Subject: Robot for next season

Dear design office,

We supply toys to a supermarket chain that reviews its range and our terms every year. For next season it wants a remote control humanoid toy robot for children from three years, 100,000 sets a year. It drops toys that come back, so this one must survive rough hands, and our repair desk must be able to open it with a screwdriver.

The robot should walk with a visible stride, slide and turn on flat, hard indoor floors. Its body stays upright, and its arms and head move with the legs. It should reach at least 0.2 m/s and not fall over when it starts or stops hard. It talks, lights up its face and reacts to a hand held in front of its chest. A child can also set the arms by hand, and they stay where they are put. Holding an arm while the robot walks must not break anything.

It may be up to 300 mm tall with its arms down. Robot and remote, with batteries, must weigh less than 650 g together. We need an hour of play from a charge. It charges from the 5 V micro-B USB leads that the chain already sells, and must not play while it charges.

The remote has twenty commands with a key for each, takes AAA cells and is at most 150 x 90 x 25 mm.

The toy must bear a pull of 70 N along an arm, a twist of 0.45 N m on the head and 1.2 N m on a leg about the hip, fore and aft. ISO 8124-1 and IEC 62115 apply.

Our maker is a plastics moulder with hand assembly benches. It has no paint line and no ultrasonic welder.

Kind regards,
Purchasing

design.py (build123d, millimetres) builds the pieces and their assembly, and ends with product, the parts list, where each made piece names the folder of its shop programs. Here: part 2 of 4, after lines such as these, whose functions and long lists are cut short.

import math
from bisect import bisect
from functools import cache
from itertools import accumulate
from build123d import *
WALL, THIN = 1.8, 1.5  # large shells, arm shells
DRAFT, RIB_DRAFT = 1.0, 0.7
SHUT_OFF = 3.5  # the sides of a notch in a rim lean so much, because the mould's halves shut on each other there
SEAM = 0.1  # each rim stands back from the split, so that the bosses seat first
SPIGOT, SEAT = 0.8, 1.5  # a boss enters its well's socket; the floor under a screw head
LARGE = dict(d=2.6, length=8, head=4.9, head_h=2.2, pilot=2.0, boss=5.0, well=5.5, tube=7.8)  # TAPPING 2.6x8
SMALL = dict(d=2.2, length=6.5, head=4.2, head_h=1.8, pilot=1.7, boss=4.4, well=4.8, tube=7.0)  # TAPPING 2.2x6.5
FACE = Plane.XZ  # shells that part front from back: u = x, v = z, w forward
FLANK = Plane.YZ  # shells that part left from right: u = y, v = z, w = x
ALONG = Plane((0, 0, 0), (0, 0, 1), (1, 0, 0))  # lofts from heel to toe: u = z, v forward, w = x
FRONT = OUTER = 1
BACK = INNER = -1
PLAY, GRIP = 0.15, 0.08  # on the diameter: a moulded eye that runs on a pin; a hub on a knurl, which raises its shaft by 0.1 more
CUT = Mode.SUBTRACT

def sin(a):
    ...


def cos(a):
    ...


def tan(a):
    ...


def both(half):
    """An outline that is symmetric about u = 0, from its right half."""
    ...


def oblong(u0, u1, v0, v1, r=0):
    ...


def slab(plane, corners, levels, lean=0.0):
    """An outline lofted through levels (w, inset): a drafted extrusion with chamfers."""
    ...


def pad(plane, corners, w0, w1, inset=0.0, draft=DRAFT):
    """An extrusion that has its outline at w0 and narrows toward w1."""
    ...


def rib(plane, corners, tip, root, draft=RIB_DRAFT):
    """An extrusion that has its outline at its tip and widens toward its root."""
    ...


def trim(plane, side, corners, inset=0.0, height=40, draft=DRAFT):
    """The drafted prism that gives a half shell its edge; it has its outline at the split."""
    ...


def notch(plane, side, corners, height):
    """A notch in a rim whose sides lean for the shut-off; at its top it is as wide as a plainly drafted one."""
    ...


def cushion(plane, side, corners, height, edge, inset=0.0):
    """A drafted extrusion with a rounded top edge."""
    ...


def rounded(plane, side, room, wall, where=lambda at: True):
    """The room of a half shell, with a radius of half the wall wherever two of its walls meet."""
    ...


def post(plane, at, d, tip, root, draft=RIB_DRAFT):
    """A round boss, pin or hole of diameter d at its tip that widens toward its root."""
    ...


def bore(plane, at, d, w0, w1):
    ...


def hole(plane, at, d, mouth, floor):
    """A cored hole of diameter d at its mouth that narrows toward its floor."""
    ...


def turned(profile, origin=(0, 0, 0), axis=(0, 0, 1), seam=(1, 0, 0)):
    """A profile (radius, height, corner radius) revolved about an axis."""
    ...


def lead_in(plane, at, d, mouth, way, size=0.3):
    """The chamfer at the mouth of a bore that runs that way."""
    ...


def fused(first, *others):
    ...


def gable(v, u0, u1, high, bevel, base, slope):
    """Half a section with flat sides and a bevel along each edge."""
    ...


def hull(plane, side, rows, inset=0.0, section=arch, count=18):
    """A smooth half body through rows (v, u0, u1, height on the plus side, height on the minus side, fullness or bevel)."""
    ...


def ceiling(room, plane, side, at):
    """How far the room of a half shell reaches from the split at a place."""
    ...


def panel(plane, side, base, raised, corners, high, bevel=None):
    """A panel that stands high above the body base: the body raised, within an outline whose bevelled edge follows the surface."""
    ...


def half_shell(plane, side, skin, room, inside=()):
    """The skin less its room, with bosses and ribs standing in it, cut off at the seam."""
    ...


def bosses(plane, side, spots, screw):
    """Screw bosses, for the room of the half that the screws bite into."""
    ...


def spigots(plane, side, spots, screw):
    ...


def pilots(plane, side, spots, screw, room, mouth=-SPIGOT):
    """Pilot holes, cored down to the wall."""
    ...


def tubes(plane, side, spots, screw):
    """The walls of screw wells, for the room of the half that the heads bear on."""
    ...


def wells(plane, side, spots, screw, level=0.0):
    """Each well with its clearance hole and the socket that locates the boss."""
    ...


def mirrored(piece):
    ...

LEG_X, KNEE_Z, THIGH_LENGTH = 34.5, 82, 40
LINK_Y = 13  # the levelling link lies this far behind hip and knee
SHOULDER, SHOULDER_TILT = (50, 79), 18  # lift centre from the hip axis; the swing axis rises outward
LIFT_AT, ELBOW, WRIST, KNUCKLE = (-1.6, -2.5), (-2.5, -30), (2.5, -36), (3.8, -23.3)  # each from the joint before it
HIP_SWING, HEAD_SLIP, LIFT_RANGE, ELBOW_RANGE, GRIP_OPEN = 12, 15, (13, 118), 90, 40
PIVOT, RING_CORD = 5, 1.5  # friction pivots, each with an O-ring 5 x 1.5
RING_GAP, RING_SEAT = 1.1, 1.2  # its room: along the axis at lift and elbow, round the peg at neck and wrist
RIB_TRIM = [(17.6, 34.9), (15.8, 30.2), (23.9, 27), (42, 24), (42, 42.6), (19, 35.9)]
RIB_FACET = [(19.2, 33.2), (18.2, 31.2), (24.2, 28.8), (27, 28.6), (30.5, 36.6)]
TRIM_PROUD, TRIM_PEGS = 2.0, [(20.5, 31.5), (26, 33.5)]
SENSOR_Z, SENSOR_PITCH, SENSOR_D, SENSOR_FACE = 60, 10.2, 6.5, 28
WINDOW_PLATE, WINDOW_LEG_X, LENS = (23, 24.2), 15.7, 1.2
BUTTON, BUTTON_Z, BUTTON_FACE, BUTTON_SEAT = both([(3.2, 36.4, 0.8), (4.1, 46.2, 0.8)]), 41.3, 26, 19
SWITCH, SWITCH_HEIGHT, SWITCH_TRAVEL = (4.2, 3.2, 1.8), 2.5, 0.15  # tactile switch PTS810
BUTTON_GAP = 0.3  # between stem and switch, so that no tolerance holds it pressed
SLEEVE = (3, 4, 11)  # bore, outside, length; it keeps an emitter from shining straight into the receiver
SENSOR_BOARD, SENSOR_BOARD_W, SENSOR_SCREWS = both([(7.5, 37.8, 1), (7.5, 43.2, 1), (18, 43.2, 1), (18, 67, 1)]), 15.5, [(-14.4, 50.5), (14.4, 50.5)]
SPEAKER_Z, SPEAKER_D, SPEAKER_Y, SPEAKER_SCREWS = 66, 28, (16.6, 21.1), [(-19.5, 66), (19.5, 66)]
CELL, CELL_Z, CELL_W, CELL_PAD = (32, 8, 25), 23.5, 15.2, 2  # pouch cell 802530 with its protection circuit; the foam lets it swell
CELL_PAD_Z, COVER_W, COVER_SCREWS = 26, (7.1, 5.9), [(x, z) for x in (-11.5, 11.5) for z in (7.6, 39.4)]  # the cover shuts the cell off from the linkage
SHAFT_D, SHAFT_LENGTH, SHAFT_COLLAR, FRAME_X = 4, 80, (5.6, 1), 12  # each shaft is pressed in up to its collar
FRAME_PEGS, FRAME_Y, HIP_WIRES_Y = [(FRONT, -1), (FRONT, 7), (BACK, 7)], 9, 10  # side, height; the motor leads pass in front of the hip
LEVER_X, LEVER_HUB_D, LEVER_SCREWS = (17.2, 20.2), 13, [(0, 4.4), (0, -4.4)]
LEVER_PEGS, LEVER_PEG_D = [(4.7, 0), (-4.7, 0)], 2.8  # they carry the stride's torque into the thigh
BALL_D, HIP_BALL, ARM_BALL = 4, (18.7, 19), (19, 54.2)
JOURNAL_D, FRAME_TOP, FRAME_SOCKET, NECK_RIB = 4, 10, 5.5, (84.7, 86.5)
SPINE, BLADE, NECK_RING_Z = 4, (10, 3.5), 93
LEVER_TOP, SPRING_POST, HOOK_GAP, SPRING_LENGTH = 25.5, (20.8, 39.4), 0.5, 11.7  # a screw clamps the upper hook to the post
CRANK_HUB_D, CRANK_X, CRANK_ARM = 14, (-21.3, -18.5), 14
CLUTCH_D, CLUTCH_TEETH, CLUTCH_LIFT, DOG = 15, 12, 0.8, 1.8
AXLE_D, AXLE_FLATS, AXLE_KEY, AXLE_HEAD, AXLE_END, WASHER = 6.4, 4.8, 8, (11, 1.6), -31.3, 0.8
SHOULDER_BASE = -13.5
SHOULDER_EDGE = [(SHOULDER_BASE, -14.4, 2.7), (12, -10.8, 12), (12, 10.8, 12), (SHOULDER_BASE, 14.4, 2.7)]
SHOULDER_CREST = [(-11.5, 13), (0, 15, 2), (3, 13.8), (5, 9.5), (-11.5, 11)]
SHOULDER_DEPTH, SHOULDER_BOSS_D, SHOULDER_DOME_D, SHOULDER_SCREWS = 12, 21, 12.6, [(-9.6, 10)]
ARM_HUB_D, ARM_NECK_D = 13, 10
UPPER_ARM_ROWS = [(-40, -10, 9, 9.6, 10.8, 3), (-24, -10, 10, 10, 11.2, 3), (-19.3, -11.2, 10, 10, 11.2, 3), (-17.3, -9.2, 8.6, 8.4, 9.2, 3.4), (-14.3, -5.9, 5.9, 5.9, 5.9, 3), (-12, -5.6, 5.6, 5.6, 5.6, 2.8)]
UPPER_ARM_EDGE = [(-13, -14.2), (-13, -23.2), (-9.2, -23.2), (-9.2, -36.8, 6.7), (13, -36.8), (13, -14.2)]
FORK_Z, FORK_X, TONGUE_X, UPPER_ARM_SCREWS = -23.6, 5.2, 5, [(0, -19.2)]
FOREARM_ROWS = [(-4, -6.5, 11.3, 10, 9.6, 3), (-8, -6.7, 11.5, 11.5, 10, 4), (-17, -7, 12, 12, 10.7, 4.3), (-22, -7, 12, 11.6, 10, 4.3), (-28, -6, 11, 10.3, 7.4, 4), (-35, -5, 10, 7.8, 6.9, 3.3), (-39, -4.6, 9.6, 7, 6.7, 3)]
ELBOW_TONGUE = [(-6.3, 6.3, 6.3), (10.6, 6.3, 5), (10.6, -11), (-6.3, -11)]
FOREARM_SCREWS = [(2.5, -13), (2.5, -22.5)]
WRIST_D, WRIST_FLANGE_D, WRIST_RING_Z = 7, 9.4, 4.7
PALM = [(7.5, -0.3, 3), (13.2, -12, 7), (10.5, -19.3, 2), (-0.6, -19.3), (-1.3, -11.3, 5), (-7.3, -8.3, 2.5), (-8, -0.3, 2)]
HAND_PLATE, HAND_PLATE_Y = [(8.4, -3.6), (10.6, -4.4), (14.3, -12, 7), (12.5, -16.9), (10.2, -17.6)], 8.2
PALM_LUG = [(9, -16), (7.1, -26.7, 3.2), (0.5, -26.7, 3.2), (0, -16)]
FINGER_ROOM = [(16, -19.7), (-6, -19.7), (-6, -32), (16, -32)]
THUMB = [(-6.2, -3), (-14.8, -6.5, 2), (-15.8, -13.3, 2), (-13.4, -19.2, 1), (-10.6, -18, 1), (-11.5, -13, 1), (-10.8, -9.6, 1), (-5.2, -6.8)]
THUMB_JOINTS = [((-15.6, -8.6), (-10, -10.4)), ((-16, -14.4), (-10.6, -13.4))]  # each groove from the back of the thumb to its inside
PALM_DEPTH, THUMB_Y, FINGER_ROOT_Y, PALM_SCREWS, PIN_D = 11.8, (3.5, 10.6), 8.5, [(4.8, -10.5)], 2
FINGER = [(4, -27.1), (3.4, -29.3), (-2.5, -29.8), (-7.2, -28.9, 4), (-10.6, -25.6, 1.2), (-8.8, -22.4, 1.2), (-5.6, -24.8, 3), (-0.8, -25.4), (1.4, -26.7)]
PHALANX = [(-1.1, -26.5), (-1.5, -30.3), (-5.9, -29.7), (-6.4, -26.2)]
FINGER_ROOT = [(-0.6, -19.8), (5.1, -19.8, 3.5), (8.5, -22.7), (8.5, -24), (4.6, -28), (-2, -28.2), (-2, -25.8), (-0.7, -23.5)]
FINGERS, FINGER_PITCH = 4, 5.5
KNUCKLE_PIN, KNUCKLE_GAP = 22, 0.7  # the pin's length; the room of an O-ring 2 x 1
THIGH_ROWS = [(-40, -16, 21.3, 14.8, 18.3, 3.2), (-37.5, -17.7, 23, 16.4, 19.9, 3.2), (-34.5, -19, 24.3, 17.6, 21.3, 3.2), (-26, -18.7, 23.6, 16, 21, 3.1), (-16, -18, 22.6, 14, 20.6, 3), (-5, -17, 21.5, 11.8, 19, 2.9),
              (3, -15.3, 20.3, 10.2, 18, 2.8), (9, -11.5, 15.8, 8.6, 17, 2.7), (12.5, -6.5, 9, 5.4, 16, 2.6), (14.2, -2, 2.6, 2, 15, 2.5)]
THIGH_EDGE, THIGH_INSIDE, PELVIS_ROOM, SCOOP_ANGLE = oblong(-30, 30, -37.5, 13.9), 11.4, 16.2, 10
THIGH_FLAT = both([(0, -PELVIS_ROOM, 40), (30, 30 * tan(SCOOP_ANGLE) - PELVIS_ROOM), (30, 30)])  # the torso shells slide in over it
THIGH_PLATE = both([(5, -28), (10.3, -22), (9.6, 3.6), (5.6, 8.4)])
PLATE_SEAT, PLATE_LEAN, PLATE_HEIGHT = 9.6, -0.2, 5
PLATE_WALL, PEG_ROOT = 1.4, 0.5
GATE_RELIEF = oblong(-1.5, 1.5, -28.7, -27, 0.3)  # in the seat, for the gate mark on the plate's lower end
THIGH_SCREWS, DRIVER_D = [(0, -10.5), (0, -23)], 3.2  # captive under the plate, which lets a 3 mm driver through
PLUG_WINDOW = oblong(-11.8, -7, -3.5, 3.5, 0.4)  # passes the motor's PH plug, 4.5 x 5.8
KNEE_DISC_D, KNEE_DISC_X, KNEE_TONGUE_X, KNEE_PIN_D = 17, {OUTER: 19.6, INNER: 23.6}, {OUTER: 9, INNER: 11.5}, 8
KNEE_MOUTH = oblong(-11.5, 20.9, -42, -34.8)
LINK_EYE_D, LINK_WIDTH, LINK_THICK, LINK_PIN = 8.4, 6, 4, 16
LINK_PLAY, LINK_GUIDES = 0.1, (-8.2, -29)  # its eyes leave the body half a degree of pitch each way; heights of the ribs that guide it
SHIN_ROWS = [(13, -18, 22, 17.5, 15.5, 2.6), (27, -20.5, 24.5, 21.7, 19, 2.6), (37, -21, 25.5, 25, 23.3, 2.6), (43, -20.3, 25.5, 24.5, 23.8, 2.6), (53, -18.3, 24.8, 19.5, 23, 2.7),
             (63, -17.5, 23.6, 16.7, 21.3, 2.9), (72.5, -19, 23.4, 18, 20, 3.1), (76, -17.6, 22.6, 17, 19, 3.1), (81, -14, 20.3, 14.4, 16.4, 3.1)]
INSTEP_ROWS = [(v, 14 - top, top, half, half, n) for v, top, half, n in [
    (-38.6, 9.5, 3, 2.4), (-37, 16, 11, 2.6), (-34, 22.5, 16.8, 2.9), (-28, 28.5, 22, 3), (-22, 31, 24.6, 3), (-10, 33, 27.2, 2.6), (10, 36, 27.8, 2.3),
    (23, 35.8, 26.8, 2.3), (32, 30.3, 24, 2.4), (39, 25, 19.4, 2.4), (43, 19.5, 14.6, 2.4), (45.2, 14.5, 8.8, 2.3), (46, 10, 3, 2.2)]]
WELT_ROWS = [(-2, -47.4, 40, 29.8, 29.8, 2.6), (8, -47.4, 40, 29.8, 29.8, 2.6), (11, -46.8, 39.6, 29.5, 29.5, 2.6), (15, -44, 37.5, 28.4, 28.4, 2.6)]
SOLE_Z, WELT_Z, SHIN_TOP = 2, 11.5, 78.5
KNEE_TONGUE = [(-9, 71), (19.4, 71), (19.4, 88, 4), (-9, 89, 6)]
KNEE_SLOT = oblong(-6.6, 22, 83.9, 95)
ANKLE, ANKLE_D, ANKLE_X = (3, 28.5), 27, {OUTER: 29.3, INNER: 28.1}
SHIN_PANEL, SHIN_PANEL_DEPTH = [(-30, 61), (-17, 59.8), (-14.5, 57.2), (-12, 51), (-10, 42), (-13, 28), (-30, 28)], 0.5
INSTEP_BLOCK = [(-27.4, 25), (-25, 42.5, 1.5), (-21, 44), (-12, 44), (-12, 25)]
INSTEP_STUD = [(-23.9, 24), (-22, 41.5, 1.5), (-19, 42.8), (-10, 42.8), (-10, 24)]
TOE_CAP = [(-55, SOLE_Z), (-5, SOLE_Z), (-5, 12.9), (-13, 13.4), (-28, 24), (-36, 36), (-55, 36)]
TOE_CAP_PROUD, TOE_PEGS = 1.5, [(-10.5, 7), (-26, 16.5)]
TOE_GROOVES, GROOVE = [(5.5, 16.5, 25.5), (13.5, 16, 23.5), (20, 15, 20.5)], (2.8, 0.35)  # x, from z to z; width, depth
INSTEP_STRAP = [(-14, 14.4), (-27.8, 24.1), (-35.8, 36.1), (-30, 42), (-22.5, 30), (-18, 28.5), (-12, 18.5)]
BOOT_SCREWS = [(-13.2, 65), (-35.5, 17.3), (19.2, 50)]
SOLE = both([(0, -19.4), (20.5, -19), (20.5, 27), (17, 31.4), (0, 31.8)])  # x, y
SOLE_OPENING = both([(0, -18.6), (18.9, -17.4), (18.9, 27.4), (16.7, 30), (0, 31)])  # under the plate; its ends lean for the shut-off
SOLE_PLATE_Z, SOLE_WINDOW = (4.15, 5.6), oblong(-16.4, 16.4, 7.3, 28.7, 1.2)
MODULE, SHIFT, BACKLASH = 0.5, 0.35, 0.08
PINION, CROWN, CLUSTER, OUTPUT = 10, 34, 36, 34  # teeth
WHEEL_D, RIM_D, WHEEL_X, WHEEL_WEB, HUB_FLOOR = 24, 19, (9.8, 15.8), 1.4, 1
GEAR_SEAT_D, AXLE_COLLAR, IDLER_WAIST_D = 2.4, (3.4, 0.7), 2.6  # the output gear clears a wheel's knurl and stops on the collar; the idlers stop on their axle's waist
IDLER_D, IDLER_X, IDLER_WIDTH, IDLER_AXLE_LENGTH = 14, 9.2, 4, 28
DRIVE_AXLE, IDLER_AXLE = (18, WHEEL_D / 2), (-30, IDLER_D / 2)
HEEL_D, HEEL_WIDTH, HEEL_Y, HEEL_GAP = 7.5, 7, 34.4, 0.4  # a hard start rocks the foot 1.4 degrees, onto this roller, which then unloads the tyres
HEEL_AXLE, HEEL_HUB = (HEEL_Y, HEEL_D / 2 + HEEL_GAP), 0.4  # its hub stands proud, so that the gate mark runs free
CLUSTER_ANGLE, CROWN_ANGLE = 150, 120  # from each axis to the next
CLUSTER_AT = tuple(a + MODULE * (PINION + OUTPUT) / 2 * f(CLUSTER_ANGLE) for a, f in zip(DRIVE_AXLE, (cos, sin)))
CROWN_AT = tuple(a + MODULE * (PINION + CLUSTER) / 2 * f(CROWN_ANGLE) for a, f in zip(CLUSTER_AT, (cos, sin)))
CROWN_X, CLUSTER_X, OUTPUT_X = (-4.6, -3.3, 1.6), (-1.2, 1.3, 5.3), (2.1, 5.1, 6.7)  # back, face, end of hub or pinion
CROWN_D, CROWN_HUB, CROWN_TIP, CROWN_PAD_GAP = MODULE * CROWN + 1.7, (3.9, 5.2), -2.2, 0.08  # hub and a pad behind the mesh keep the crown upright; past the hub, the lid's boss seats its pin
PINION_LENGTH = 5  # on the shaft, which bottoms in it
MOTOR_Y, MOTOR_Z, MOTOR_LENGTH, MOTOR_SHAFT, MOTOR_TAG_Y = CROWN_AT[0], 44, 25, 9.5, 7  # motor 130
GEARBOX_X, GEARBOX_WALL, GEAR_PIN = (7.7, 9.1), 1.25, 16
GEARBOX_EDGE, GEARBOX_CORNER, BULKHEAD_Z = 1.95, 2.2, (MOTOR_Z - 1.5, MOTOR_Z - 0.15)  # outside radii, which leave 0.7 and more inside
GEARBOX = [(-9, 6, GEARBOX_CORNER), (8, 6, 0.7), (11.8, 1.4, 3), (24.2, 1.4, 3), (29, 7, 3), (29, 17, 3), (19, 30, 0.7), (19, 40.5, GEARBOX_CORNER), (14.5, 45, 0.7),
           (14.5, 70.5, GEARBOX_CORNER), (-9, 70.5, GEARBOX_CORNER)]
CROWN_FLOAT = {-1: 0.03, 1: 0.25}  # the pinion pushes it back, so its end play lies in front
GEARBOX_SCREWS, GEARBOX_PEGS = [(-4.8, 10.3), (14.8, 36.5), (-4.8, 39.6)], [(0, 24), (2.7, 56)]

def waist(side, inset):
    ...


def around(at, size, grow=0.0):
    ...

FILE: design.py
@cache
def make_rib_trim_left():
    with BuildPart() as part:
        add(waist(FRONT, -TRIM_PROUD) & pad(FACE, RIB_TRIM, SEAM, 30, draft=0.6))
        add(panel(FACE, FRONT, waist(FRONT, -TRIM_PROUD), waist(FRONT, -TRIM_PROUD - 0.6), RIB_FACET, 0.6, 0.9) & pad(FACE, RIB_TRIM, 1, 30, 0.1, 0.6))
        add(waist(FRONT, -0.15), mode=CUT)
        for at in TRIM_PEGS:
            face = ceiling(waist(FRONT, 0), FACE, FRONT, at)
            add(bore(FACE, at, 2.4, face - 3.5, face + 1.4))
    return part.part


def make_rib_trim_right():
    return mirrored(make_rib_trim_left())


def make_sensor_window():
    """Three lens cups on one plate; its legs stand on the sensor board."""
    back, face = WINDOW_PLATE
    with BuildPart() as part:
        add(pad(FACE, oblong(-WINDOW_LEG_X - 1.6, WINDOW_LEG_X + 1.6, -4.2, 4.2, 3), back, face))
        add([post(FACE, (k * SENSOR_PITCH, 0), SENSOR_D - 0.1, SENSOR_FACE, face - 0.5, 0.8) for k in (-1, 0, 1)])
        add(rib(FACE, oblong(-SENSOR_PITCH, SENSOR_PITCH, -0.55, 0.55), SENSOR_FACE - 0.3, face - 0.5))
        add([post(FACE, (s * WINDOW_LEG_X, 0), 2.2, SENSOR_BOARD_W, back + 0.5) for s in (1, -1)])
        add([post(FACE, (k * SENSOR_PITCH, 0), SLEEVE[1] + 0.1, SENSOR_FACE - LENS, back - 1, 1) for k in (-1, 0, 1)], mode=CUT)
    return part.part


def make_chest_button():
    tip = SENSOR_BOARD_W + SWITCH_HEIGHT + BUTTON_GAP
    with BuildPart() as part:
        add(pad(FACE, BUTTON, BUTTON_SEAT - 1, BUTTON_SEAT, -1))  # flange
        add(slab(FACE, BUTTON, [(BUTTON_SEAT - 0.5, 0), (BUTTON_FACE - 1.2, 0.1), (BUTTON_FACE, 0.6)]))
        add(pad(FACE, BUTTON, BUTTON_SEAT - 2, BUTTON_FACE - 1.4, 1.1), mode=CUT)
        add(post(FACE, (0, BUTTON_Z), 1.8, tip, BUTTON_FACE - 1))  # stem
    return part.part


def make_cell_cover():
    inner, outer = COVER_W
    (x, low), (_, high), half = *COVER_SCREWS[2:], CELL[0] / 2 + 0.2
    edge = both([(0, low + 3), (x - 5.5, low + 3), (x - 2.8, low - 2.8, 1.5), (x + 2.8, low - 2.8, 1.5), (half, low + 3), (half, high - 3), (x + 2.8, high + 2.8, 2)])
    with BuildPart() as part:
        add(pad(FACE, edge, inner, outer))
        add([rib(FACE, oblong(s * 4.5, s * 5.5, low + 4, high + 1.5), outer - 1.8, outer + 0.3) for s in (1, -1)])
        add([bore(FACE, at, SMALL["d"] + 0.3, 0, 10) for at in COVER_SCREWS], mode=CUT)
    return part.part


def make_speaker_clamp():
    with BuildPart() as part:
        with BuildSketch():
            SlotCenterToCenter(2 * SPEAKER_SCREWS[1][0], 7)
            with Locations(*((x, 0) for x, _ in SPEAKER_SCREWS)):
                Circle(SMALL["d"] / 2 + 0.15, mode=CUT)
        extrude(amount=WALL)
    return part.part


# ================================================================ stride linkage
def frame_socket(top):
    return post(Plane.XY, (0, 0), JOURNAL_D + 0.15, FRAME_TOP - FRAME_SOCKET, top)


def make_hip_frame():
    """Carries the foot of the rocker, and grips the knurls of both cross shafts; the pelvis walls carry the shafts' loads."""
    grip, land, end = SHAFT_D / 2 - 0.035, 1.4, FRAME_X + 0.1
    mouth = grip + (end - land) * tan(0.53)
    seat = [(0, -end), (mouth, -end), (grip, -land), (grip, land), (mouth, end), (0, end)]
    web = [(-FRAME_Y, -3.2), (LINK_Y, -3.2), (LINK_Y, 3), (FRAME_Y, 3.8), (FRAME_Y, 9.3), (-FRAME_Y, 9.3)]
    ends = {1: FRAME_X - SHAFT_COLLAR[1], -1: -FRAME_X}
    with BuildPart() as part:
        for s in (1, -1):
            add([pad(FLANK, web, 0, s * 1.7), *(post(FLANK, (y, 0), SHAFT_D + 3, ends[s], 0, RIB_DRAFT * FRAME_X / abs(ends[s])) for y in (0, LINK_Y))])
        add(turned([(0, 2.6), (3.5, 2.6), (3.5, FRAME_TOP - 0.05), (0, FRAME_TOP)], seam=(0, 1, 0)))
        add([bore(FACE, (0, z), 3, 6 * side, (FRAME_Y + 4) * side) for side, z in FRAME_PEGS])
        add([frame_socket(FRAME_TOP + 1), *(turned(seat, (0, y, 0), (1, 0, 0), (0, 0, 1)) for y in (0, LINK_Y))], mode=CUT)
        add([lead_in(FLANK, (y, 0), 2 * mouth, ends[1], -1) for y in (0, LINK_Y)], mode=CUT)
    return part.part


def make_stride_lever():
    """Its hub is pegged and screwed to the thigh; its slot takes a ball of the rocker, and its eye the hook of the centring spring."""
    slot, ball = BALL_D / 2 + 0.1, HIP_BALL[1]
    with BuildPart() as part:
        with BuildSketch(FLANK.offset(LEVER_X[0])):
            Circle(LEVER_HUB_D / 2 + 1.3)
            Polygon(*both([(5.2, 0), (slot + 1.8, ball + 2), (1.6, LEVER_TOP)]), align=None)
            with Locations((0, ball - 0.3)):
                SlotCenterToCenter(1.8, 2 * slot, rotation=90, mode=CUT)
            with Locations((0, LEVER_TOP - 1.9)):
                Circle(0.7, mode=CUT)
        extrude(amount=LEVER_X[1] - LEVER_X[0])
        add([post(FLANK, (0, 0), LEVER_HUB_D - 0.06, LEG_X - THIGH_INSIDE, LEVER_X[1]), post(FLANK, (0, 0), SHAFT_D + 2.6, FRAME_X + 0.2, LEVER_X[0])])
        add([post(FLANK, at, LEVER_PEG_D, LEG_X - THIGH_INSIDE + WALL, LEVER_X[1]) for at in LEVER_PEGS])
        add([bore(FLANK, (0, 0), SHAFT_D + PLAY, 0, 30), lead_in(FLANK, (0, 0), SHAFT_D + PLAY, FRAME_X + 0.2, 1), *(bore(FLANK, at, SMALL["pilot"], 16, 30) for at in LEVER_SCREWS)], mode=CUT)
    return part.part


def make_rocker():
    """Stands upright in the torso: the lower arms oppose the legs, the upper ones swing the shoulders, the top turns the head."""
    half = BLADE[1] / 2
    (hip_x, hip_z), (arm_x, arm_z) = HIP_BALL, ARM_BALL
    spine = both([(SPINE, FRAME_TOP + 0.05), (SPINE, hip_z - 3.6), (hip_x - 3.2, hip_z - 1.8), (hip_x - 3.2, hip_z + 1.8), (SPINE, hip_z + 3.6), (SPINE, arm_z - 3.5),
                  (arm_x - 6, arm_z - 1.5), (arm_x - 6, arm_z + 1.5), (SPINE, arm_z + 3.5), (SPINE, NECK_RIB[0] - 0.1)])
    blade = oblong(-BLADE[0] / 2, BLADE[0] / 2, NECK_RIB[1] + 0.3, NECK_RIB[1] + 3.3)
    with BuildPart() as part:
        for s in (FRONT, BACK):
            add([pad(FACE, spine, 0, s * half), pad(FACE, blade, 0, s * half)])
        add([bore(Plane.XY, (0, 0), JOURNAL_D, FRAME_TOP - 5, FRAME_TOP + 1), bore(Plane.XY, (0, 0), PIVOT, NECK_RIB[0] - 1, NECK_RING_Z + 2.6)])
        for (x, z), neck in ((HIP_BALL, 3.2), (ARM_BALL, 2.6)):
            add(bore(FLANK, (0, z), neck, -x, x))
            with Locations((x, 0, z), (-x, 0, z)):
                Sphere(BALL_D / 2, rotation=(0, 90, 0))
    return part.part


def clutch_teeth(face, way, phase):
    """A ring of teeth with two equal slopes on a face across x."""
    pitch, teeth = 360 / CLUTCH_TEETH, []
    for k in range(CLUTCH_TEETH):
        a = phase + k * pitch
        steps = [(-0.3, -0.44), (0, -0.44), (CLUTCH_LIFT, -0.05), (CLUTCH_LIFT, 0.05), (0, 0.44), (-0.3, 0.44)]
        teeth.append(Solid.make_loft([Wire.make_polygon([(face + way * h, r * (cos(a) - sin(a) * tan(f * pitch)), r * (sin(a) + cos(a) * tan(f * pitch))) for h, f in steps]) for r in (4.6, CLUTCH_D / 2 - 0.5)], ruled=True))
    return teeth


def crank_bore():
    return post(FLANK, (0, 0), AXLE_D + 0.17, CRANK_X[0] - 1, 0)


def make_shoulder_crank():
    slot, reach = BALL_D / 2 + 0.1, CRANK_ARM + 2.3
    end = (ARM_BALL[0] - SHOULDER[0] - CRANK_ARM * sin(SHOULDER_TILT)) / cos(SHOULDER_TILT) - 2
    with BuildPart() as part:
        with BuildSketch(FLANK.offset(CRANK_X[0])):
            Circle(CRANK_HUB_D / 2 + 1.4)
            Polygon(*both([(slot + 2.9, -reach), (6, 0)]), align=None)
        extrude(amount=CRANK_X[1] - CRANK_X[0])
        add(post(FLANK, (0, 0), CRANK_HUB_D - 0.05, SHOULDER_BASE, CRANK_X[1]))
        add([rib(FLANK, oblong(s * slot, s * (slot + 2.3), -reach + 0.3, -CRANK_ARM + 2), end, CRANK_X[0], 0.5) for s in (1, -1)])  # fork
        add(rib(FLANK, oblong(-slot - 1, slot + 1, -reach + 0.5, -reach + 2), end + BALL_D + 0.8, CRANK_X[0], 0.5))  # its web, up to the ball
        add(clutch_teeth(CRANK_X[0], -1, 0))
        add(crank_bore(), mode=CUT)
    return part.part


DOG_FACE = CRANK_X[0] - CLUTCH_LIFT - 0.02


def axle_section(grow=0.0):
    with BuildSketch() as sketch:
        Circle(AXLE_D / 2 + grow)
        Rectangle(AXLE_FLATS + 2 * grow, 10, mode=Mode.INTERSECT)
    return sketch.sketch


def make_clutch_dog():
    with BuildPart() as part:
        with BuildSketch(FLANK.offset(DOG_FACE)):
            Circle(CLUTCH_D / 2)
            add(axle_section(0.07), mode=CUT)
        extrude(amount=-DOG)
        add(clutch_teeth(DOG_FACE, 1, 180 / CLUTCH_TEETH))
    return part.part


def make_shoulder_axle():
    """Its square neck is keyed in the shoulder; its flats carry the clutch dog."""
    head, half = SHOULDER_BASE + THIN + 0.1, AXLE_HEAD[0] / 2
    with BuildPart() as part:
        add([pad(FLANK, oblong(-half, half, -half, half, 1), head, head + AXLE_HEAD[1]), pad(FLANK, oblong(-AXLE_KEY / 2, AXLE_KEY / 2, -AXLE_KEY / 2, AXLE_KEY / 2, 0.5), head, SHOULDER_BASE + 0.15)])
        add(post(FLANK, (0, 0), AXLE_D, CRANK_X[0], head))
        with BuildSketch(FLANK.offset(CRANK_X[0])):
            add(axle_section())
        extrude(amount=CRANK_X[0] - AXLE_END, dir=(-1, 0, 0), taper=RIB_DRAFT)
        add([post(FLANK, (0, 0), 2.4, AXLE_END + 7, 0), hole(FLANK, (0, 0), SMALL["pilot"] + 0.1, AXLE_END - 1, AXLE_END + 8)], mode=CUT)
    return part.part


# ================================================================ arm (the left one; the right is its mirror image)
@cache
def shoulder_form(side, inset):
    r, dome, face = SHOULDER_BOSS_D / 2 - inset, SHOULDER_DOME_D / 2, SHOULDER_DEPTH + 3
    crown = [(0, face - inset)] if inset else [(dome + 0.9, face), (dome + 0.4, face - 0.5), (dome, face - 0.5), (dome - 0.6, face + 0.6, 1), (0, face + 1)]
    boss = [(0, 6), (r + 0.1, 6), (r - 0.2, face - inset, 2 - inset), *crown]
    return fused(cushion(FACE, side, SHOULDER_EDGE, SHOULDER_DEPTH, 2.5, inset), turned(boss, axis=FACE.z_dir * side))


def shoulder_ways(side):
    """The slot in which the arm lifts, whose ends are its stops, and the notch that keys the axle."""
    low, high = (a - 90 - SHOULDER_TILT for a in LIFT_RANGE)
    r = ARM_NECK_D / 2 + 0.03
    edge = lambda a, s, k: (LIFT_AT[0] + s * cos(a) - k * r * sin(a), LIFT_AT[1] + s * sin(a) + k * r * cos(a))
    slot = [edge(low, 6, -1), edge(low, 18, -1), (18, -18), edge(high, 18, 1), edge(high, 6, 1)]
    key = AXLE_KEY / 2 + 0.1
    return [trim(FACE, side, slot, 0, r + 0.3, SHUT_OFF), notch(FACE, side, oblong(SHOULDER_BASE - 2, SHOULDER_BASE + 3, -key, key), key)]


def axle_box(side):
    """Ribs that box in the axle's head and tie it to the lift pivot."""
    half, behind, low = AXLE_HEAD[0] / 2 + 0.2, SHOULDER_BASE + THIN + AXLE_HEAD[1] + 0.35, LIFT_AT[1]
    box = [(SHOULDER_BASE, half), (behind, half), (behind, -half), (SHOULDER_BASE, -half), (SHOULDER_BASE, -half - THIN), (behind + THIN, -half - THIN), (behind + THIN, half + 3), (SHOULDER_BASE, half + 3)]
    return [rib(FACE, box, -2 * side, 20 * side, 0.55), rib(FACE, oblong(behind + 0.5, LIFT_AT[0], low - 0.8, low + 0.8), (HUB_FACE + RING_GAP + 0.3) * side, 20 * side)]


def shoulder_half(side, inside):
    crest = slab(FACE, SHOULDER_CREST, [(-2 * side, 0), (3.5 * side, 0.1), (5 * side, 0.7)])
    with BuildPart() as part:
        add(half_shell(FACE, side, fused(shoulder_form(side, 0), crest), shoulder_form(side, THIN), [*axle_box(side), *inside]))
        add(shoulder_ways(side), mode=CUT)
    return part.part


HUB_FACE = ARM_NECK_D / 2


def corner_boss(side, d):
    """The screw's boss, joined fully to the two walls of its corner."""
    x, z = SHOULDER_SCREWS[0]
    return rib(FACE, oblong(x - 8, x + d / 2, z - d / 2, z + 8, d / 2), -3 * side, 20 * side)


def pivot(plane, at, face):
    """A pivot from the seat of its friction ring through an eye with faces at +-face, and the spigot at its end."""
    return [hole(plane, at, PIVOT + 0.13, face + RING_GAP + 1, 0.05 - face), post(plane, at, SMALL["boss"] - 0.3, -face - SPIGOT, 1 - face, 5)]


@cache
def make_shoulder_front_left():
    room, ring = shoulder_form(FRONT, THIN), HUB_FACE + RING_GAP
    with BuildPart() as part:
        add(shoulder_half(FRONT, [corner_boss(FRONT, SMALL["boss"]), post(FACE, LIFT_AT, 8.2, ring, 20)]))
        add([*spigots(FACE, FRONT, SHOULDER_SCREWS, SMALL), *pivot(FACE, LIFT_AT, HUB_FACE)])
        add([*pilots(FACE, FRONT, SHOULDER_SCREWS, SMALL, room), *pilots(FACE, FRONT, [LIFT_AT], SMALL, room, -HUB_FACE - SPIGOT)], mode=CUT)
    return part.part


@cache
def make_shoulder_back_left():
    with BuildPart() as part:
        add(shoulder_half(BACK, [corner_boss(BACK, SMALL["tube"]), post(FACE, LIFT_AT, 8.2, -HUB_FACE, -20)]))
        add([*wells(FACE, BACK, SHOULDER_SCREWS, SMALL), *wells(FACE, BACK, [LIFT_AT], SMALL, HUB_FACE)], mode=CUT)
    return part.part


@cache
def upper_arm_form(side, inset):
    neck = turned([(0, -18), (ARM_NECK_D / 2 - inset, -18), (ARM_NECK_D / 2 - inset, -5 - 1.6 * inset), (0, -4.9 - 1.6 * inset)], seam=(-side, 0, 0))
    return fused(hull(FLANK, side, UPPER_ARM_ROWS, inset, gable, 22) & trim(FLANK, side, UPPER_ARM_EDGE, inset), neck)


def fork_gap(side):
    return notch(FLANK, side, oblong(-14, 14, -42, FORK_Z), FORK_X)


def lift_eye():
    return bore(FACE, (0, 0), PIVOT + 0.2, -7, 7)


def upper_arm_half(side, inside):
    r = ARM_HUB_D / 2
    hub = turned([(0, -HUB_FACE - 0.02), (r, -HUB_FACE + 0.1), (r, HUB_FACE - 0.1), (0, HUB_FACE + 0.02)], axis=(0, 1, 0), seam=(-side, 0, 0))
    web = rib(FLANK, oblong(-12, 12, FORK_Z - 0.3, FORK_Z + 1.2), -5 * side, 12 * side)
    keel = rib(FLANK, oblong(-0.7, 0.7, UPPER_ARM_SCREWS[0][1], -5), -5 * side, 12 * side)  # stiffens the neck against the lift stops
    with BuildPart() as part:
        add(half_shell(FLANK, side, fused(upper_arm_form(side, 0), hub), upper_arm_form(side, THIN), [web, keel, *inside]))
        add([fork_gap(side), lift_eye()], mode=CUT)
    return part.part


@cache
def make_upper_arm_outer_left():
    room, ring = upper_arm_form(OUTER, THIN), TONGUE_X + RING_GAP
    with BuildPart() as part:
        add(upper_arm_half(OUTER, [*bosses(FLANK, OUTER, UPPER_ARM_SCREWS, SMALL), post(FLANK, ELBOW, 8.2, ring, 12)]))
        add([*spigots(FLANK, OUTER, UPPER_ARM_SCREWS, SMALL), *pivot(FLANK, ELBOW, TONGUE_X)])
        add([*pilots(FLANK, OUTER, UPPER_ARM_SCREWS, SMALL, room), *pilots(FLANK, OUTER, [ELBOW], SMALL, room, -TONGUE_X - SPIGOT)], mode=CUT)
    return part.part


@cache
def make_upper_arm_inner_left():
    with BuildPart() as part:
        add(upper_arm_half(INNER, tubes(FLANK, INNER, UPPER_ARM_SCREWS, SMALL)))
        add(post(FLANK, ELBOW, 8.2, -TONGUE_X, -10.1))
        add([*wells(FLANK, INNER, UPPER_ARM_SCREWS, SMALL), *wells(FLANK, INNER, [ELBOW], SMALL, TONGUE_X)], mode=CUT)
    return part.part


@cache
def forearm_body(side, inset):
    return hull(FLANK, side, FOREARM_ROWS, inset, gable, 14) & trim(FLANK, side, oblong(-20, 20, WRIST[1], -7), inset)


def elbow_tongue(side, inset):
    return trim(FLANK, side, ELBOW_TONGUE, inset, TONGUE_X - inset)


def forearm_form(side, inset):
    return fused(forearm_body(side, inset), elbow_tongue(side, inset))

def wrist_socket(side):
    """Bearing, ring seat and tail bearing of the wrist peg."""
    neck, seat, tail = WRIST_D / 2 + 0.1, PIVOT / 2 + RING_SEAT, PIVOT / 2 + 0.1
    profile = [(0, -1), (neck, -1), (neck, 2.4), (seat, 2.6), (seat, WRIST_RING_Z + 0.95), (tail, WRIST_RING_Z + 1), (tail, 7.6), (0, 7.6)]
    return turned(profile, (0, *WRIST), seam=(-side, 0, 0))


def elbow_eye(side):
    return post(FLANK, (0, 0), PIVOT + 0.18, (TONGUE_X + 0.2) * side, -side)


def forearm_half(side, inside):
    seat = rib(FLANK, oblong(-12, 16, WRIST[1] + 3.6, WRIST[1] + 6.8), -5 * side, 12 * side)
    room = fused(*(rounded(FLANK, side, pocket, THIN) for pocket in (elbow_tongue(side, THIN), *forearm_body(side, THIN).cut(seat).solids())))
    with BuildPart() as part:
        add(half_shell(FLANK, side, forearm_form(side, 0), room, [post(FLANK, (0, 0), PIVOT + 2.4, -5 * side, 12 * side), *inside]))
        add([wrist_socket(side), elbow_eye(side)], mode=CUT)
    return part.part


@cache
def make_forearm_outer_left():
    with BuildPart() as part:
        add(forearm_half(OUTER, bosses(FLANK, OUTER, FOREARM_SCREWS, SMALL)))
        add(spigots(FLANK, OUTER, FOREARM_SCREWS, SMALL))
        add(pilots(FLANK, OUTER, FOREARM_SCREWS, SMALL, forearm_form(OUTER, THIN)), mode=CUT)
    return part.part


@cache
def make_forearm_inner_left():
    with BuildPart() as part:
        add(forearm_half(INNER, tubes(FLANK, INNER, FOREARM_SCREWS, SMALL)))
        add(wells(FLANK, INNER, FOREARM_SCREWS, SMALL), mode=CUT)
    return part.part


@cache
def palm_form(side, inset):
    return slab(FACE, PALM, [(-(2 + inset) * side, inset), ((PALM_DEPTH - 2.6 - inset / 2) * side, inset + 0.25), ((PALM_DEPTH - inset) * side, inset + 1.3 - 0.3 * inset)])


def finger_room(side):
    return trim(FACE, side, FINGER_ROOM, 0, FINGER_ROOT_Y + 0.1)


def palm_lug(side):
    """It carries the knuckle pin; its sides lean for the shut-off round the fingers' room."""
    return notch(FACE, side, PALM_LUG, PALM_DEPTH - 0.7)


def under_thumb():
    return trim(FACE, FRONT, oblong(-18, -8.1, -21, -2), height=THUMB_Y[0], draft=SHUT_OFF)


def palm_half(side, added, inside):
    neck, flange, tail = WRIST_D / 2, WRIST_FLANGE_D / 2, PIVOT / 2
    peg = turned([(0, -1.2), (neck, -1.2), (neck, 1.8), (flange, 1.85), (flange, 3.2), (tail, 3.3), (tail, 7), (tail - 0.4, 7.4), (0, 7.5)], seam=FACE.z_dir * -side)  # wrist peg
    button = turned([(0, 10), (2.4, 10), (2.3, PALM_DEPTH + 0.3, 1), (0, PALM_DEPTH + 0.7)], (KNUCKLE[0], 0, KNUCKLE[1]), FACE.z_dir * side)
    plate = slab(FACE, HAND_PLATE, [(-1.5 * side, 0), ((HAND_PLATE_Y - 0.8) * side, 0.2), (HAND_PLATE_Y * side, 0.8)])
    with BuildPart() as part:
        add(half_shell(FACE, side, fused(palm_form(side, 0), peg, palm_lug(side), button, plate, *added), palm_form(side, THIN), inside))
        add([finger_room(side), bore(FACE, KNUCKLE, PIN_D + 0.05, 0, (KNUCKLE_PIN / 2 + 0.15) * side)], mode=CUT)
    return part.part


@cache
def make_palm_front_left():
    thumb = slab(FACE, THUMB, [(-1.5, 0), (THUMB_Y[1] - 0.8, 0.2), (THUMB_Y[1], 0.8)]) - under_thumb()
    thumb -= [slab(FACE, [(a, b - 0.15), (c, d - 0.15), (c, d + 0.15), (a, b + 0.15)], [(THUMB_Y[1] - 0.5, 0), (THUMB_Y[1] + 0.5, -0.6)]) for (a, b), (c, d) in THUMB_JOINTS]
    with BuildPart() as part:
        add(palm_half(FRONT, [thumb], bosses(FACE, FRONT, PALM_SCREWS, SMALL)))
        add(spigots(FACE, FRONT, PALM_SCREWS, SMALL))
        add([*pilots(FACE, FRONT, PALM_SCREWS, SMALL, palm_form(FRONT, THIN)), bore(FACE, KNUCKLE, 4.7, 5, FINGER_ROOT_Y + KNUCKLE_GAP)], mode=CUT)  # seat of the friction ring
    return part.part


@cache
def make_palm_back_left():
    with BuildPart() as part:
        add(palm_half(BACK, [], tubes(FACE, BACK, PALM_SCREWS, SMALL)))
        add(wells(FACE, BACK, PALM_SCREWS, SMALL), mode=CUT)
    return part.part


def knuckle_eye():
    return bore(FACE, KNUCKLE, PIN_D + PLAY, -12, 12)


def make_finger_block():
    """Four curled fingers on one root, whose two flats are the stops."""
    with BuildPart() as part:
        add(pad(FACE, FINGER_ROOT, -10, 10, draft=0) & pad(Plane.XY, oblong(-5, 12, -FINGER_ROOT_Y, FINGER_ROOT_Y), -29, -19, -0.07, RIB_DRAFT))
        for k in range(FINGERS):
            y, half = (k - (FINGERS - 1) / 2) * FINGER_PITCH, FINGER_PITCH / 2
            add(slab(FACE, FINGER, [(y - half, 0.7), (y - half + 0.8, 0), (y + half - 0.8, 0), (y + half, 0.7)]))
            add(slab(FACE, PHALANX, [(y - half + 0.5, 0.7), (y - half + 1.1, 0), (y + half - 1.1, 0), (y + half - 0.5, 0.7)]))
        add(knuckle_eye(), mode=CUT)
    return part.part


# ================================================================ thigh (the left one)
@cache
def thigh_form(side, inset):
    whole = hull(FLANK, side, THIGH_ROWS, inset, count=22) & trim(FLANK, side, THIGH_EDGE, inset)
    if side == INNER:  # the flat that lies against the pelvis
        return whole - pad(FLANK, THIGH_FLAT, inset - THIGH_INSIDE, -30, -inset, -DRAFT)
    return whole - slab(FLANK, THIGH_PLATE, [(PLATE_SEAT - inset, -0.15 - inset), (PLATE_SEAT + 8, -0.5 - inset)], PLATE_LEAN)


def knee_mouth(side):
    return notch(FLANK, side, KNEE_MOUTH, KNEE_TONGUE_X[side] + 0.6)


KNEE_DISC_WAIST = 4.4  # from its face to its widest line


def thigh_half(side, inside):
    r, rim, face, knee = KNEE_DISC_D / 2, KNEE_TONGUE_X[side] + 0.2, KNEE_DISC_X[side], (0, 0, -THIGH_LENGTH)
    pin = KNEE_PIN_D / 2
    disc = [(0, rim + 1), (r - 1, rim + 1), (r - 1, rim), (r - 0.12, rim), (r, face - KNEE_DISC_WAIST), (r - 0.1, face - 1.2), (r - 1.3, face), (0, face)]
    hollow = [(pin, rim - 1), (r - 1.4, rim - 1), (r - 1.7, face - WALL), (pin + 0.2, face - WALL)]
    trunnion = [(0, rim - 2.6), (pin - 0.5, rim - 2.6), (pin - 0.07, rim - 2.2), (pin + 0.03, rim + 2), (0, rim + 2)]
    guides = [rib(FLANK, oblong(LINK_Y - LINK_WIDTH / 2, 30, z - 0.5, z + 0.5), (LINK_THICK / 2 + 0.25) * side, 25 * side, 0.55) for z in LINK_GUIDES]
    with BuildPart() as part:
        add(half_shell(FLANK, side, thigh_form(side, 0), thigh_form(side, WALL), guides + inside))
        add(knee_mouth(side), mode=CUT)
        add(turned(disc, knee, (side, 0, 0), (0, 0, -1)))
        add(turned(hollow, knee, (side, 0, 0), (0, 0, -1)), mode=CUT)
        add(turned(trunnion, knee, (side, 0, 0), (0, 0, -1)))
        add(post(FLANK, knee[1:], KNEE_PIN_D - 3.4, (face - WALL) * side, 0), mode=CUT)
    return part.part


def swing_slot():
    """An arc about the hip, whose ends stop the stride on the link shaft."""
    width = SHAFT_D + 0.4
    reach = HIP_SWING - math.degrees((width - SHAFT_D) / 2 / LINK_Y) + 0.1
    with BuildPart() as part:
        with BuildSketch(FLANK.offset(-THIGH_INSIDE - 1)):
            with BuildLine():
                path = CenterArc((0, 0), LINK_Y, -reach, 2 * reach)
            SlotArc(path, width)
        extrude(amount=WALL + 2)
    return part.part


@cache
def make_thigh_outer_left():
    with BuildPart() as part:
        add(thigh_half(OUTER, [*tubes(FLANK, OUTER, THIGH_SCREWS, LARGE), post(FLANK, (0, 0), SHAFT_D + 3, -5, 15)]))
        add([*wells(FLANK, OUTER, THIGH_SCREWS, LARGE), hole(FLANK, (0, 0), SHAFT_D + 0.32, -1, 7)], mode=CUT)
        add(slab(FLANK, GATE_RELIEF, [(PLATE_SEAT, 0), (PLATE_SEAT + 4, -0.15)], PLATE_LEAN), mode=CUT)
    return part.part


@cache
def make_thigh_inner_left():
    holes = [bore(FLANK, (0, 0), SHAFT_D + 0.3, -5, -15), *(bore(FLANK, at, SMALL["d"] + 0.2, -5, -15) for at in LEVER_SCREWS),
             *(bore(FLANK, at, LEVER_PEG_D + PLAY, -5, -15) for at in LEVER_PEGS)]
    brace = rib(FLANK, oblong(-25, 25, THIGH_SCREWS[1][1] - 0.5, THIGH_SCREWS[1][1] + 0.5), -3, -25, 0.55)  # ties the long boss to the walls
    window = pad(FLANK, PLUG_WINDOW, -THIGH_INSIDE - 1, WALL + 1 - THIGH_INSIDE, draft=0)
    with BuildPart() as part:
        add(thigh_half(INNER, [*bosses(FLANK, INNER, THIGH_SCREWS, LARGE), brace]))
        add(spigots(FLANK, INNER, THIGH_SCREWS, LARGE))
        add([*pilots(FLANK, INNER, THIGH_SCREWS, LARGE, thigh_form(INNER, WALL)), *holes, swing_slot(), window], mode=CUT)
    return part.part


def thigh_plate_form(inset):
    return slab(FLANK, THIGH_PLATE, [(PLATE_SEAT - inset, inset), (PLATE_SEAT + 2.6 - inset / 2, inset + 0.3), (PLATE_SEAT + PLATE_HEIGHT - inset, 2.4 + inset / 2)], PLATE_LEAN)


def make_thigh_plate():
    """Its two hollow pegs stand in the thigh's screw wells."""
    face = Plane((PLATE_SEAT, 0, 0), (0, 1, 0), (1, 0, -PLATE_LEAN))
    with BuildPart() as part:
        add(thigh_plate_form(0))
        add(rounded(face, OUTER, thigh_plate_form(PLATE_WALL), PLATE_WALL), mode=CUT)
        for at in THIGH_SCREWS:
            seat = PLATE_SEAT + PLATE_LEAN * at[1]
            add(post(FLANK, at, LARGE["well"] - 0.05, seat - 3.5, seat + PLATE_HEIGHT - 0.8))
            fillet(part.edges(Select.NEW), PEG_ROOT)
            add(post(FLANK, at, DRIVER_D, seat + PLATE_HEIGHT + 1, seat - 4), mode=CUT)
    return part.part


def make_levelling_link():
    with BuildPart() as part:
        with BuildSketch(FLANK.offset(-LINK_THICK / 2)):
            Rectangle(LINK_WIDTH, THIGH_LENGTH, align=(Align.CENTER, Align.MAX))
            with Locations((0, 0), (0, -THIGH_LENGTH)):
                Circle(LINK_EYE_D / 2)
                Circle((SHAFT_D + LINK_PLAY) / 2, mode=CUT)
        extrude(amount=LINK_THICK)
        add([lead_in(FLANK, (0, z), SHAFT_D + LINK_PLAY, s * LINK_THICK / 2, -s) for z in (0, -THIGH_LENGTH) for s in (1, -1)], mode=CUT)
    return part.part


# ================================================================ lower leg (the left one)
@cache
def foot_form(side, inset):
    welt = hull(FLANK, side, WELT_ROWS, inset, count=8) & pad(FLANK, oblong(-60, 60, SOLE_Z, WELT_Z), -0.4 * side, 40 * side, inset)
    if inset == WALL:  # the room inside
        welt = rounded(FLANK, side, welt, WALL)
    return fused(welt, hull(ALONG, side, INSTEP_ROWS, inset, count=24) & trim(FLANK, side, oblong(-60, 60, SOLE_Z + 3.5, 50), inset))


@cache
def boot_form(side, inset):
    """Shin, foot, ankle boss, instep block and knee tongue in one."""
    scoop = post(FLANK, (0, KNEE_Z), KNEE_DISC_D + 1 + 2 * inset, (KNEE_TONGUE_X[side] - 0.3 - inset) * side, 30 * side, DRAFT)
    shin = (hull(FLANK, side, SHIN_ROWS, inset, count=22) & trim(FLANK, side, oblong(-40, 40, 17, SHIN_TOP), inset)) - scoop
    if not inset:  # the arched panel in front
        shin -= pad(FLANK, SHIN_PANEL, -3 * side, 40 * side, draft=-DRAFT) - hull(FLANK, side, SHIN_ROWS, SHIN_PANEL_DEPTH, count=22)
    r, face = ANKLE_D / 2 - inset, ANKLE_X[side] - inset
    dish = [] if inset else [(6.5, face), (6, face - 0.6)]
    ankle = turned([(0, 8), (r + 0.3, 8), (r, face - 4.5 + inset / 2), (r - 4.3 + inset / 2, face, 1), *dish, (0, face - 0.6 * (not inset))], (0, *ANKLE), (side, 0, 0), (0, 1, 0))
    on_instep = [(INSTEP_BLOCK, 8.4), *([(INSTEP_STUD, 14.5)] if side == INNER else [])]
    blocks = [slab(FLANK, edge, [(-3 * side, inset), ((high - 1.2 - inset / 2) * side, inset + 0.3), ((high - inset) * side, inset + 1.4 - inset / 3)]) for edge, high in on_instep]
    tongue = trim(FLANK, side, KNEE_TONGUE, inset, KNEE_TONGUE_X[side] - inset)
    if inset == WALL:  # the room inside
        shin = rounded(FLANK, side, shin, WALL, lambda at: at.Z > KNEE_Z - KNEE_DISC_D)
        pockets = [trim(FLANK, side, [corner[:2] for corner in edge], inset + 0.1, high - inset) for edge, high in on_instep]
        tongue, *blocks = (rounded(FLANK, side, pocket, WALL) for pocket in (tongue, *pockets))
    return fused(foot_form(side, inset), shin, ankle, tongue, *blocks)


def boot_ways(side):
    """Openings in the seam for the sole, the idlers, the heel roller, and link and wires."""
    y, half, heel = IDLER_AXLE[0], IDLER_D / 2 + 0.6, HEEL_D / 2 + 0.5
    notches = [(oblong(y - half, y + half, 0, 5.4), IDLER_X + 0.2), (oblong(HEEL_Y - heel - 2, HEEL_Y + heel, 0, HEEL_AXLE[1] + 2.7), HEEL_WIDTH / 2 + 0.2), (KNEE_SLOT, LINK_THICK / 2 + 0.6)]
    return [pad(Plane.XY, SOLE_OPENING, 0, SOLE_PLATE_Z[0] + 0.4, draft=0), *(trim(FLANK, side, edge, 0, height, SHUT_OFF) for edge, height in notches)]


def boot_half(side, inside):
    strap = hull(ALONG, side, INSTEP_ROWS, -1.2, count=24) & trim(FLANK, side, INSTEP_STRAP)
    y, z = ANKLE[0] - ANKLE_D / 2, ANKLE[1]
    groove = pad(FLANK, [(y + 0.6, z), (y - 1, z + 1), (y - 1, z - 1)], 19.8 * side, 30 * side, draft=-0.5)
    y, z = IDLER_AXLE
    ribs = [*(post(FLANK, at, 5.4, (GEARBOX_X[1] + 0.05) * side, 35 * side) for at in GEARBOX_PEGS), rib(FLANK, oblong(y - 2.3, y + 2.3, 2.5, z + 2.3), (IDLER_X + 0.3) * side, 30 * side),
            post(FLANK, (LINK_Y, KNEE_Z), SHAFT_D + 3, (LINK_THICK / 2 + 0.15) * side, 14 * side),
            rib(FLANK, oblong(HEEL_Y - 2.2, HEEL_Y + 2.2, 2.5, HEEL_AXLE[1] + 2.4), (HEEL_WIDTH / 2 + 0.3) * side, 30 * side),
            *(rib(FLANK, oblong(a, b, SOLE_PLATE_Z[1] + 0.35, SOLE_PLATE_Z[1] + 1.5), x * side, 32 * side) for a, b, x in ((-18.5, -14.5, 1), (30, 40, HEEL_WIDTH / 2 + 0.6)))]  # these hold the sole down
    room = boot_form(side, WALL)
    holes = [*(hole(FLANK, at, 3.15, GEARBOX_X[1] * side, ceiling(room, FLANK, side, at) * side) for at in GEARBOX_PEGS), hole(FLANK, IDLER_AXLE, PIN_D + 0.3, IDLER_X * side, (IDLER_AXLE_LENGTH / 2 + 4.5) * side),
             hole(FLANK, HEEL_AXLE, PIN_D + 0.15, HEEL_WIDTH / 2 * side, (GEAR_PIN / 2 + 0.2) * side), hole(FLANK, (LINK_Y, KNEE_Z), SHAFT_D + 0.25, 0, (KNEE_TONGUE_X[side] - WALL) * side),
             bore(FLANK, (0, KNEE_Z), KNEE_PIN_D + 0.1, 0, 13 * side), *(bore(FLANK, at, 2.5, 20 * side, 35 * side) for at in TOE_PEGS)]
    with BuildPart() as part:
        add(half_shell(FLANK, side, fused(boot_form(side, 0), strap), room, ribs + inside))
        add([*boot_ways(side), *holes, groove], mode=CUT)
    return part.part


@cache
def make_lower_leg_outer_left():
    with BuildPart() as part:
        add(boot_half(OUTER, bosses(FLANK, OUTER, BOOT_SCREWS, LARGE)))
        add(spigots(FLANK, OUTER, BOOT_SCREWS, LARGE))
        add(pilots(FLANK, OUTER, BOOT_SCREWS, LARGE, boot_form(OUTER, WALL)), mode=CUT)
    return part.part


@cache
def make_lower_leg_inner_left():
    with BuildPart() as part:
        add(boot_half(INNER, tubes(FLANK, INNER, BOOT_SCREWS, LARGE)))
        add(wells(FLANK, INNER, BOOT_SCREWS, LARGE), mode=CUT)
    return part.part


def toe_groove(side, x, low, high):
    """Its far side runs out along the way of the mould."""
    width, depth = GROOVE
    heights = [low + (high - low) * k / 4 for k in range(5)]
    run_out = [(-ceiling(foot_form(side, -TOE_CAP_PROUD), FACE, FRONT, (side * (x + width), z)), z) for z in heights]
    return pad(FLANK, [*run_out, (-55, high), (-55, low)], side * x, side * (x + 2 * width), draft=-DRAFT) - foot_form(side, depth - TOE_CAP_PROUD)


def toe_cap(side, grooves):
    with BuildPart() as part:
        add(foot_form(side, -TOE_CAP_PROUD) & pad(FLANK, TOE_CAP, 2 * SEAM * side, 40 * side, 0.05))
        add([foot_form(side, -0.15), *(toe_groove(side, *groove) for groove in grooves)], mode=CUT)
        for at in TOE_PEGS:
            face = ceiling(foot_form(side, 0), FLANK, side, at)
            add(hole(FLANK, at, 2.45, (face + 3) * side, (face - 3) * side) & foot_form(side, -TOE_CAP_PROUD / 2))
    return part.part


@cache
def make_toe_cap_outer_left():
    return toe_cap(OUTER, TOE_GROOVES)


@cache
def make_toe_cap_inner_left():
    with BuildPart() as part:
        add(toe_cap(INNER, TOE_GROOVES[:2]))
        add(wells(FLANK, INNER, BOOT_SCREWS[1:2], LARGE), mode=CUT)
    return part.part


def make_sole():
    low, high = SOLE_PLATE_Z
    hollow = SOLE_OPENING[:4] + SOLE_OPENING[5:]  # straight at the heel, where the roller's notch thins the rim
    with BuildPart() as part:
        add([pad(Plane.XY, SOLE, low, high), pad(Plane.XY, SOLE_OPENING, low, SOLE_Z + 0.3, 0.15)])
        add([pad(Plane.XY, hollow, SOLE_Z, low, 1.35), pad(Plane.XY, SOLE_WINDOW, SOLE_Z, high + 1, draft=0)], mode=CUT)
        add(pad(Plane.XY, around((0, HEEL_Y), (HEEL_WIDTH, HEEL_D), 0.4), SOLE_Z, high + 1, draft=0), mode=CUT)
    return part.part


# ================================================================ foot drive
def gear_outline(teeth, shift, phase):
    """Involute teeth, one of them pointing at the angle phase."""
    pitch = MODULE * teeth / 2
    base, root, tip = pitch * cos(20), pitch - MODULE * (1.25 - shift), pitch + MODULE * (1 + shift) - 0.05 * (shift > 0)
    involute = lambda r: (lambda a: math.tan(a) - a)(math.acos(min(base / r, 1)))
    half = lambda r: math.degrees((math.pi / 2 + 2 * shift * tan(20) - BACKLASH / MODULE) / teeth + involute(pitch) - involute(r))
    start = max(base, root)
    at = lambda r, a: (r * cos(a), r * sin(a))
    edges = []
    for k in range(teeth):
        a = phase + k * 360 / teeth
        up, down = ([at(r, a + way * half(r)) for r in (start, (start + tip) / 2, tip)] for way in (-1, 1))
        edges += [Edge.make_three_point_arc(*up), Edge.make_line(up[2], down[2]), Edge.make_three_point_arc(*down[::-1])]
        gap = [at(root, a + half(start)), at(root, a + 360 / teeth - half(start))]
        corners = [down[0], *gap, at(start, a + 360 / teeth - half(start))] if start > root else gap
        edges += [Edge.make_line(p, q) for p, q in zip(corners, corners[1:])]
    return Face(Wire(edges))


def crown_tooth():
    """At each radius it is the rack that meshes with the motor pinion there, less its backlash."""
    def rack(r):
        rolling, pitch = r * PINION / CROWN, MODULE * PINION / 2
        angle = math.acos(pitch * cos(20) / rolling)
        tooth = (math.pi / 2 + 2 * SHIFT * tan(20) + BACKLASH / MODULE) / PINION + tan(20) - math.radians(20) - math.tan(angle) + angle
        half = lambda x: rolling * (math.pi / PINION - tooth) + (-x - rolling) * math.tan(angle)
        root, tip = CROWN_X[1], CROWN_TIP
        return Wire.make_polygon([(x, way * half(max(x, root)), r) for x, way in ((root - 0.3, 1), (root, 1), (tip, 1), (tip, -1), (root, -1), (root - 0.3, -1))])
    return Solid.make_loft([rack(MODULE * CROWN / 2 + dr) for dr in (-0.2, 0.8)], ruled=True)


def gear_bore(d, *mouths):
    """A bore along x, with a lead-in at each end."""
    return [bore(FLANK, (0, 0), d, -9, 9), *(lead_in(FLANK, (0, 0), d, x, way, 0.2) for x, way in zip(mouths, (1, -1)))]


def make_motor_pinion():
    with BuildPart() as part:
        with BuildSketch(Plane.XY.offset(-HUB_FLOOR)):
            add(gear_outline(PINION, SHIFT, 180))
        extrude(amount=HUB_FLOOR + PINION_LENGTH)
        add([bore(Plane.XY, (0, 0), PIN_D - GRIP, 0, PINION_LENGTH), lead_in(Plane.XY, (0, 0), PIN_D - GRIP, PINION_LENGTH, -1)], mode=CUT)
    return part.part


def make_crown_gear():
    back, face, end = CROWN_X
    with BuildPart() as part:
        add(bore(FLANK, (0, 0), CROWN_D, back, face))
        add([crown_tooth().rotate(Axis.X, (k + 0.5) * 360 / CROWN) for k in range(CROWN)])
        with BuildSketch(FLANK.offset(face)):
            add(gear_outline(PINION, SHIFT, CROWN_ANGLE + 180))
        extrude(amount=end - face)
        add(post(FLANK, (0, 0), *CROWN_HUB, end, DRAFT))
        add(gear_bore(PIN_D + PLAY, back, CROWN_HUB[1]), mode=CUT)
    return part.part


def make_cluster_gear():
    back, face, end = CLUSTER_X
    with BuildPart() as part:
        with BuildSketch(FLANK.offset(back)):
            add(gear_outline(CLUSTER, -SHIFT, CROWN_ANGLE + 180 / CLUSTER))
        extrude(amount=face - back)
        with BuildSketch(FLANK.offset(face)):
            add(gear_outline(PINION, SHIFT, CLUSTER_ANGLE + 180))
        extrude(amount=end - face)
        add(gear_bore(PIN_D + PLAY, back, end), mode=CUT)
    return part.part


def make_output_gear():
    back, face, end = OUTPUT_X
    with BuildPart() as part:
        with BuildSketch(FLANK.offset(back)):
            add(gear_outline(OUTPUT, -SHIFT, CLUSTER_ANGLE + 180 / OUTPUT))
        extrude(amount=face - back)
        add(post(FLANK, (0, 0), 5.4, end, face))
        add(gear_bore(GEAR_SEAT_D - GRIP, back, end), mode=CUT)
    return part.part


def gearbox_form(side, inset):
    return cushion(FLANK, side, GEARBOX, GEARBOX_X[1], GEARBOX_EDGE, inset)


def gearbox_room(side):
    """The gears' room and the motor's, with a bulkhead between them."""
    (back, _, _), (slope_y, slope_z, _), (front, top, _) = GEARBOX[0], GEARBOX[7], GEARBOX[9]
    under, over = BULKHEAD_Z[0] + GEARBOX_WALL, BULKHEAD_Z[1] - GEARBOX_WALL
    gears = [*GEARBOX[:8], (slope_y + slope_z - under, under, GEARBOX_CORNER), (back, under, GEARBOX_CORNER)]
    return fused(*(cushion(FLANK, side, edge, GEARBOX_X[0] + GEARBOX_WALL, GEARBOX_EDGE, GEARBOX_WALL) for edge in (gears, oblong(back, front, over, top, GEARBOX_CORNER))))


def tag_notch(side):
    """Leaves the motor's end boss and tags free; its ledges hold the motor down."""
    top = MOTOR_Z + MOTOR_LENGTH
    return notch(FLANK, side, oblong(MOTOR_Y - 8.4, MOTOR_Y + 8.4, top - 1, top + 4), 5.3)


def gearbox_half(side, inside):
    """The axle runs in greased holes: 0.02 m/s under 0.2 MPa."""
    crown = CROWN_X[0] if side < 0 else CROWN_HUB[1]
    ends = [(CROWN_AT, 4.4, crown + CROWN_FLOAT[side] * side), (CLUSTER_AT, 4.2, CLUSTER_X[1 + side] + PLAY * side)]  # thrust bosses
    thrust = [post(FLANK, at, d, x, 12 * side) for at, d, x in ends]
    if side < 0:  # room for the crown's rim, and the pad behind its mesh
        thrust[1] -= post(FLANK, CROWN_AT, CROWN_D + 0.4, -8, 0, 0.55)
        thrust.append(rib(FLANK, around((MOTOR_Y, CROWN_AT[1] + MODULE * CROWN / 2), (3, 1.2)), crown - CROWN_PAD_GAP, -12))
    with BuildPart() as part:
        add(half_shell(FLANK, side, gearbox_form(side, 0), gearbox_room(side), inside))
        add([boss & trim(FLANK, side, GEARBOX, 1, GEARBOX_X[0] + 0.5) for boss in thrust])
        add([*(bore(FLANK, at, 3, 8.5 * side, (GEARBOX_X[1] + 3) * side) for at in GEARBOX_PEGS), post(FLANK, DRIVE_AXLE, 5, (WHEEL_X[0] - 0.15) * side, 8.5 * side)])
        add([*(post(FLANK, at, PIN_D + 0.01, 8.2 * side, 0) for at, _, _ in ends), bore(FLANK, DRIVE_AXLE, PIN_D + PLAY, 0, 12 * side),
             bore(Plane.XY, (0, MOTOR_Y), 6.1, MOTOR_Z - 3, MOTOR_Z + 1), tag_notch(side)], mode=CUT)
        add([*(lead_in(FLANK, at, PIN_D + 0.1, x, side, 0.2) for at, _, x in ends if side > 0), lead_in(FLANK, DRIVE_AXLE, PIN_D + PLAY, GEARBOX_X[0] * side, side)], mode=CUT)
    return part.part
